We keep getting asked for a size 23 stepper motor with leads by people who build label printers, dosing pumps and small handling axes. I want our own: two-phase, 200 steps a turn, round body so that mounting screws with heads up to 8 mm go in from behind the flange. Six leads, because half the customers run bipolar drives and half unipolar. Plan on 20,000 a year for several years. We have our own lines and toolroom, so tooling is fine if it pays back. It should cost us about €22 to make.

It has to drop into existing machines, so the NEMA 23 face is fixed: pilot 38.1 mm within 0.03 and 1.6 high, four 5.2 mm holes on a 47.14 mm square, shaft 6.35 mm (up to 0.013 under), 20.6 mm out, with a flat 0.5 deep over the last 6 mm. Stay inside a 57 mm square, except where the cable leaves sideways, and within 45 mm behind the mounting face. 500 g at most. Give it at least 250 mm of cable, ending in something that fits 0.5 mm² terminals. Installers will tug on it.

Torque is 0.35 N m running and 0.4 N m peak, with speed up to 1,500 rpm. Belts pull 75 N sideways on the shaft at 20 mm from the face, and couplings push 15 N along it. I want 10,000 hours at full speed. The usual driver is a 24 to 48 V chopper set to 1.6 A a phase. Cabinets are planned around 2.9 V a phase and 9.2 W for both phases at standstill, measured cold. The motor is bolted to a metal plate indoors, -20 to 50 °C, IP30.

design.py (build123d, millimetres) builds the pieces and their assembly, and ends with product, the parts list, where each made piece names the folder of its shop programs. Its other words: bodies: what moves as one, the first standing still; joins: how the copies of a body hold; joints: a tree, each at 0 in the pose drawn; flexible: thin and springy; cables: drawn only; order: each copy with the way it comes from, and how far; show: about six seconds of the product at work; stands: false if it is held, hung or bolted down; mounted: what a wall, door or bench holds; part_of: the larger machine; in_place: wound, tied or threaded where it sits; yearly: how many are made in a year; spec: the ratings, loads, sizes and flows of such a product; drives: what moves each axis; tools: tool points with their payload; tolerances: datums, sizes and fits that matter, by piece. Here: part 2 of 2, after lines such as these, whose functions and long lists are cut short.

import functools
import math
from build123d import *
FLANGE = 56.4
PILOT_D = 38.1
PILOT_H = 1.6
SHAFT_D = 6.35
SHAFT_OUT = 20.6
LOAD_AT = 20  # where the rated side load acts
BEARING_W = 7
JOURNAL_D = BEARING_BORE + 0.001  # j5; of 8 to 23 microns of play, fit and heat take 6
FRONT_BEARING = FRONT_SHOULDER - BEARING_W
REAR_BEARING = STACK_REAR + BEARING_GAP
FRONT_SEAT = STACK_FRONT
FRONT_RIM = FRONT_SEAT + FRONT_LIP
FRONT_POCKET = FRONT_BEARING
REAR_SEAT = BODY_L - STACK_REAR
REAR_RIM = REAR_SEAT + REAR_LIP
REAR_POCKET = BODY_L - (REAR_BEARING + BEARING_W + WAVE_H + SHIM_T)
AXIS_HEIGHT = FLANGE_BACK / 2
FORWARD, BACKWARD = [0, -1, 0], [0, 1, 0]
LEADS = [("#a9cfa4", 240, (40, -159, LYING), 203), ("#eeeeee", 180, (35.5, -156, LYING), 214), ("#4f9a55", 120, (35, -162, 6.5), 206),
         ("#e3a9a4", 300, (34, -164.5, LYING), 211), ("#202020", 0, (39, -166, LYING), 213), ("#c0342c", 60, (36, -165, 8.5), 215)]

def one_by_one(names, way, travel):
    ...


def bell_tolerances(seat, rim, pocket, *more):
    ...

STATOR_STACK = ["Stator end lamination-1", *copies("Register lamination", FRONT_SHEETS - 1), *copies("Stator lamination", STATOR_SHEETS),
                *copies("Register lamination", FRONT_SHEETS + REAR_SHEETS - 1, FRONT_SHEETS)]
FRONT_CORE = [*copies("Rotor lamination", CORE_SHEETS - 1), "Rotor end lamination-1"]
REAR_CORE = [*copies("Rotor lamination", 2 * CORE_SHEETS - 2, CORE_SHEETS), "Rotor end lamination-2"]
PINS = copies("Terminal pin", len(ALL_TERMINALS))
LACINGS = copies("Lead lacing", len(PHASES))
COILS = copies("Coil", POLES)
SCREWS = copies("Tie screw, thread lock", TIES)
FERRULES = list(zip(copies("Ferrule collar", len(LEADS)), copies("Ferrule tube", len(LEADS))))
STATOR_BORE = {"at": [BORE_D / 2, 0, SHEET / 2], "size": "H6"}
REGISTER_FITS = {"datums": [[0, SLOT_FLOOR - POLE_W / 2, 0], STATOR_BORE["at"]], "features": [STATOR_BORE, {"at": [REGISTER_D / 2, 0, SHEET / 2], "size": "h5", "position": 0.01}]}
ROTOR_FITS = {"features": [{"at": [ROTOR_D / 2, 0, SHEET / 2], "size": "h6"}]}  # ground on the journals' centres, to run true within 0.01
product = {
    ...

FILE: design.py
    "order": [
        # The leads are soldered in, clipped and inspected while both sides of the board are open.
        {"group": "laced board", "steps": [{"put": ["Connection board-1"]}, {"put": LACINGS, "in_place": "tied"}]},
        {"group": "wound stator", "steps": [
            {"put": STATOR_STACK[:1]},
            *one_by_one(STATOR_STACK[1:], BACKWARD, 5),
            {"put": ["Slot insulator-1"], "from": FORWARD, "travel": 15},
            {"put": ["Slot insulator-2"], "from": BACKWARD, "travel": 15},
            {"put": PINS, "from": BACKWARD, "travel": 10},
            {"put": COILS, "in_place": "wound"},
            # The stator is varnished here; then its bore is honed, its registers are ground true to that, and it is washed.
            *one_by_one(["Insulating washer-1", "@laced board"], BACKWARD, 10),
        ]},
        {"group": "front core", "steps": [{"put": FRONT_CORE[-1:]}, *one_by_one(reversed(FRONT_CORE[:-1]), BACKWARD, 5)]},
        {"group": "rear core", "steps": [{"put": REAR_CORE[-1:]}, *one_by_one(reversed(REAR_CORE[:-1]), FORWARD, 5)]},
        {"group": "rotor unit", "steps": [
            {"put": ["Shaft-1"]},
            {"put": ["@rear core"], "from": BACKWARD, "travel": 20},
            *one_by_one(["Magnet-1", "@front core"], FORWARD, 45),
            # The rotor is ground and washed here, with its magnet still dead, so that no swarf clings to it.
            {"put": ["Bearing inner ring-1", "Bearing outer ring-1"], "from": FORWARD, "travel": 35},
            {"put": ["Bearing inner ring-2", "Bearing outer ring-2"], "from": BACKWARD, "travel": 15},
        ]},
        {"put": ["Rear end bell-1"]},
        # The grommet is already on the cable when it goes into its notch, just ahead of the stator
        *one_by_one(["Coil cover-1", "Shim-1", "Wave washer-1", "Grommet-1", "@wound stator"], FORWARD, 20),
        # The dead rotor goes in between centres, one of them through the hole in the rear bell.
        *one_by_one(["@rotor unit", "Front end bell-1"], FORWARD, 45),
        {"put": SCREWS, "from": FORWARD, "travel": 40},
        {"put": ["Rear plug-1"], "from": BACKWARD, "travel": 10},
        # The closed motor is magnetised along its axis, by one pulse in a coil.
        *[{"put": list(ferrule), "from": [0, 0, 1], "travel": 15} for _, ferrule in sorted(zip((mouth[2] for _, _, mouth, _ in LEADS), FERRULES))],
    ],
    "spec": {"grams": 420, "size": [None, None, FLANGE], "volts": 2.9, "watts": 9.2, "ip": 30, "celsius": [-20, 50], "rpm": 1500,
             "mates": [["Front end bell-1", "NEMA 23"]],
             "loads": [{"on": "Shaft-1", "newtons": 75, "way": [0, 0, -1], "at": [0, -LOAD_AT, AXIS_HEIGHT]}, {"on": "Shaft-1", "newtons": 15, "way": BACKWARD, "at": [0, -SHAFT_OUT, AXIS_HEIGHT]},
                       {"joint": "shaft", "newton_metres": 0.4}]},
    "tolerances": {
        "Front end bell": bell_tolerances(FRONT_SEAT, FRONT_RIM, FRONT_POCKET, {"at": [PILOT_D / 2, 0, -PILOT_H / 2], "size": [-0.03, 0.03], "position": 0.05}),
        "Rear end bell": bell_tolerances(REAR_SEAT, REAR_RIM, REAR_POCKET),
        "Stator lamination": {"features": [STATOR_BORE]},
        "Register lamination": REGISTER_FITS,
        "Stator end lamination": REGISTER_FITS,
        "Rotor lamination": ROTOR_FITS,
        "Rotor end lamination": ROTOR_FITS,
        "Shaft": {"general": "ISO 2768-fH", "features": [{"at": [SHAFT_D / 2, 0, SHAFT_OUT / 2], "size": [-0.013, 0], "ra": 0.4},
                                                         *[{"at": [JOURNAL_D / 2, 0, -depth - BEARING_W / 2], "size": "js5", "ra": 0.4} for depth in (FRONT_BEARING, REAR_BEARING)]]},
    },
    "show": [{"move": {"shaft": 90}, "seconds": 1}, {"move": {"shaft": 180}, "seconds": 1}, {"move": {"shaft": 900}, "seconds": 2.5, "steady": True}, {"move": {"shaft": 0}, "seconds": 1.5}],
}
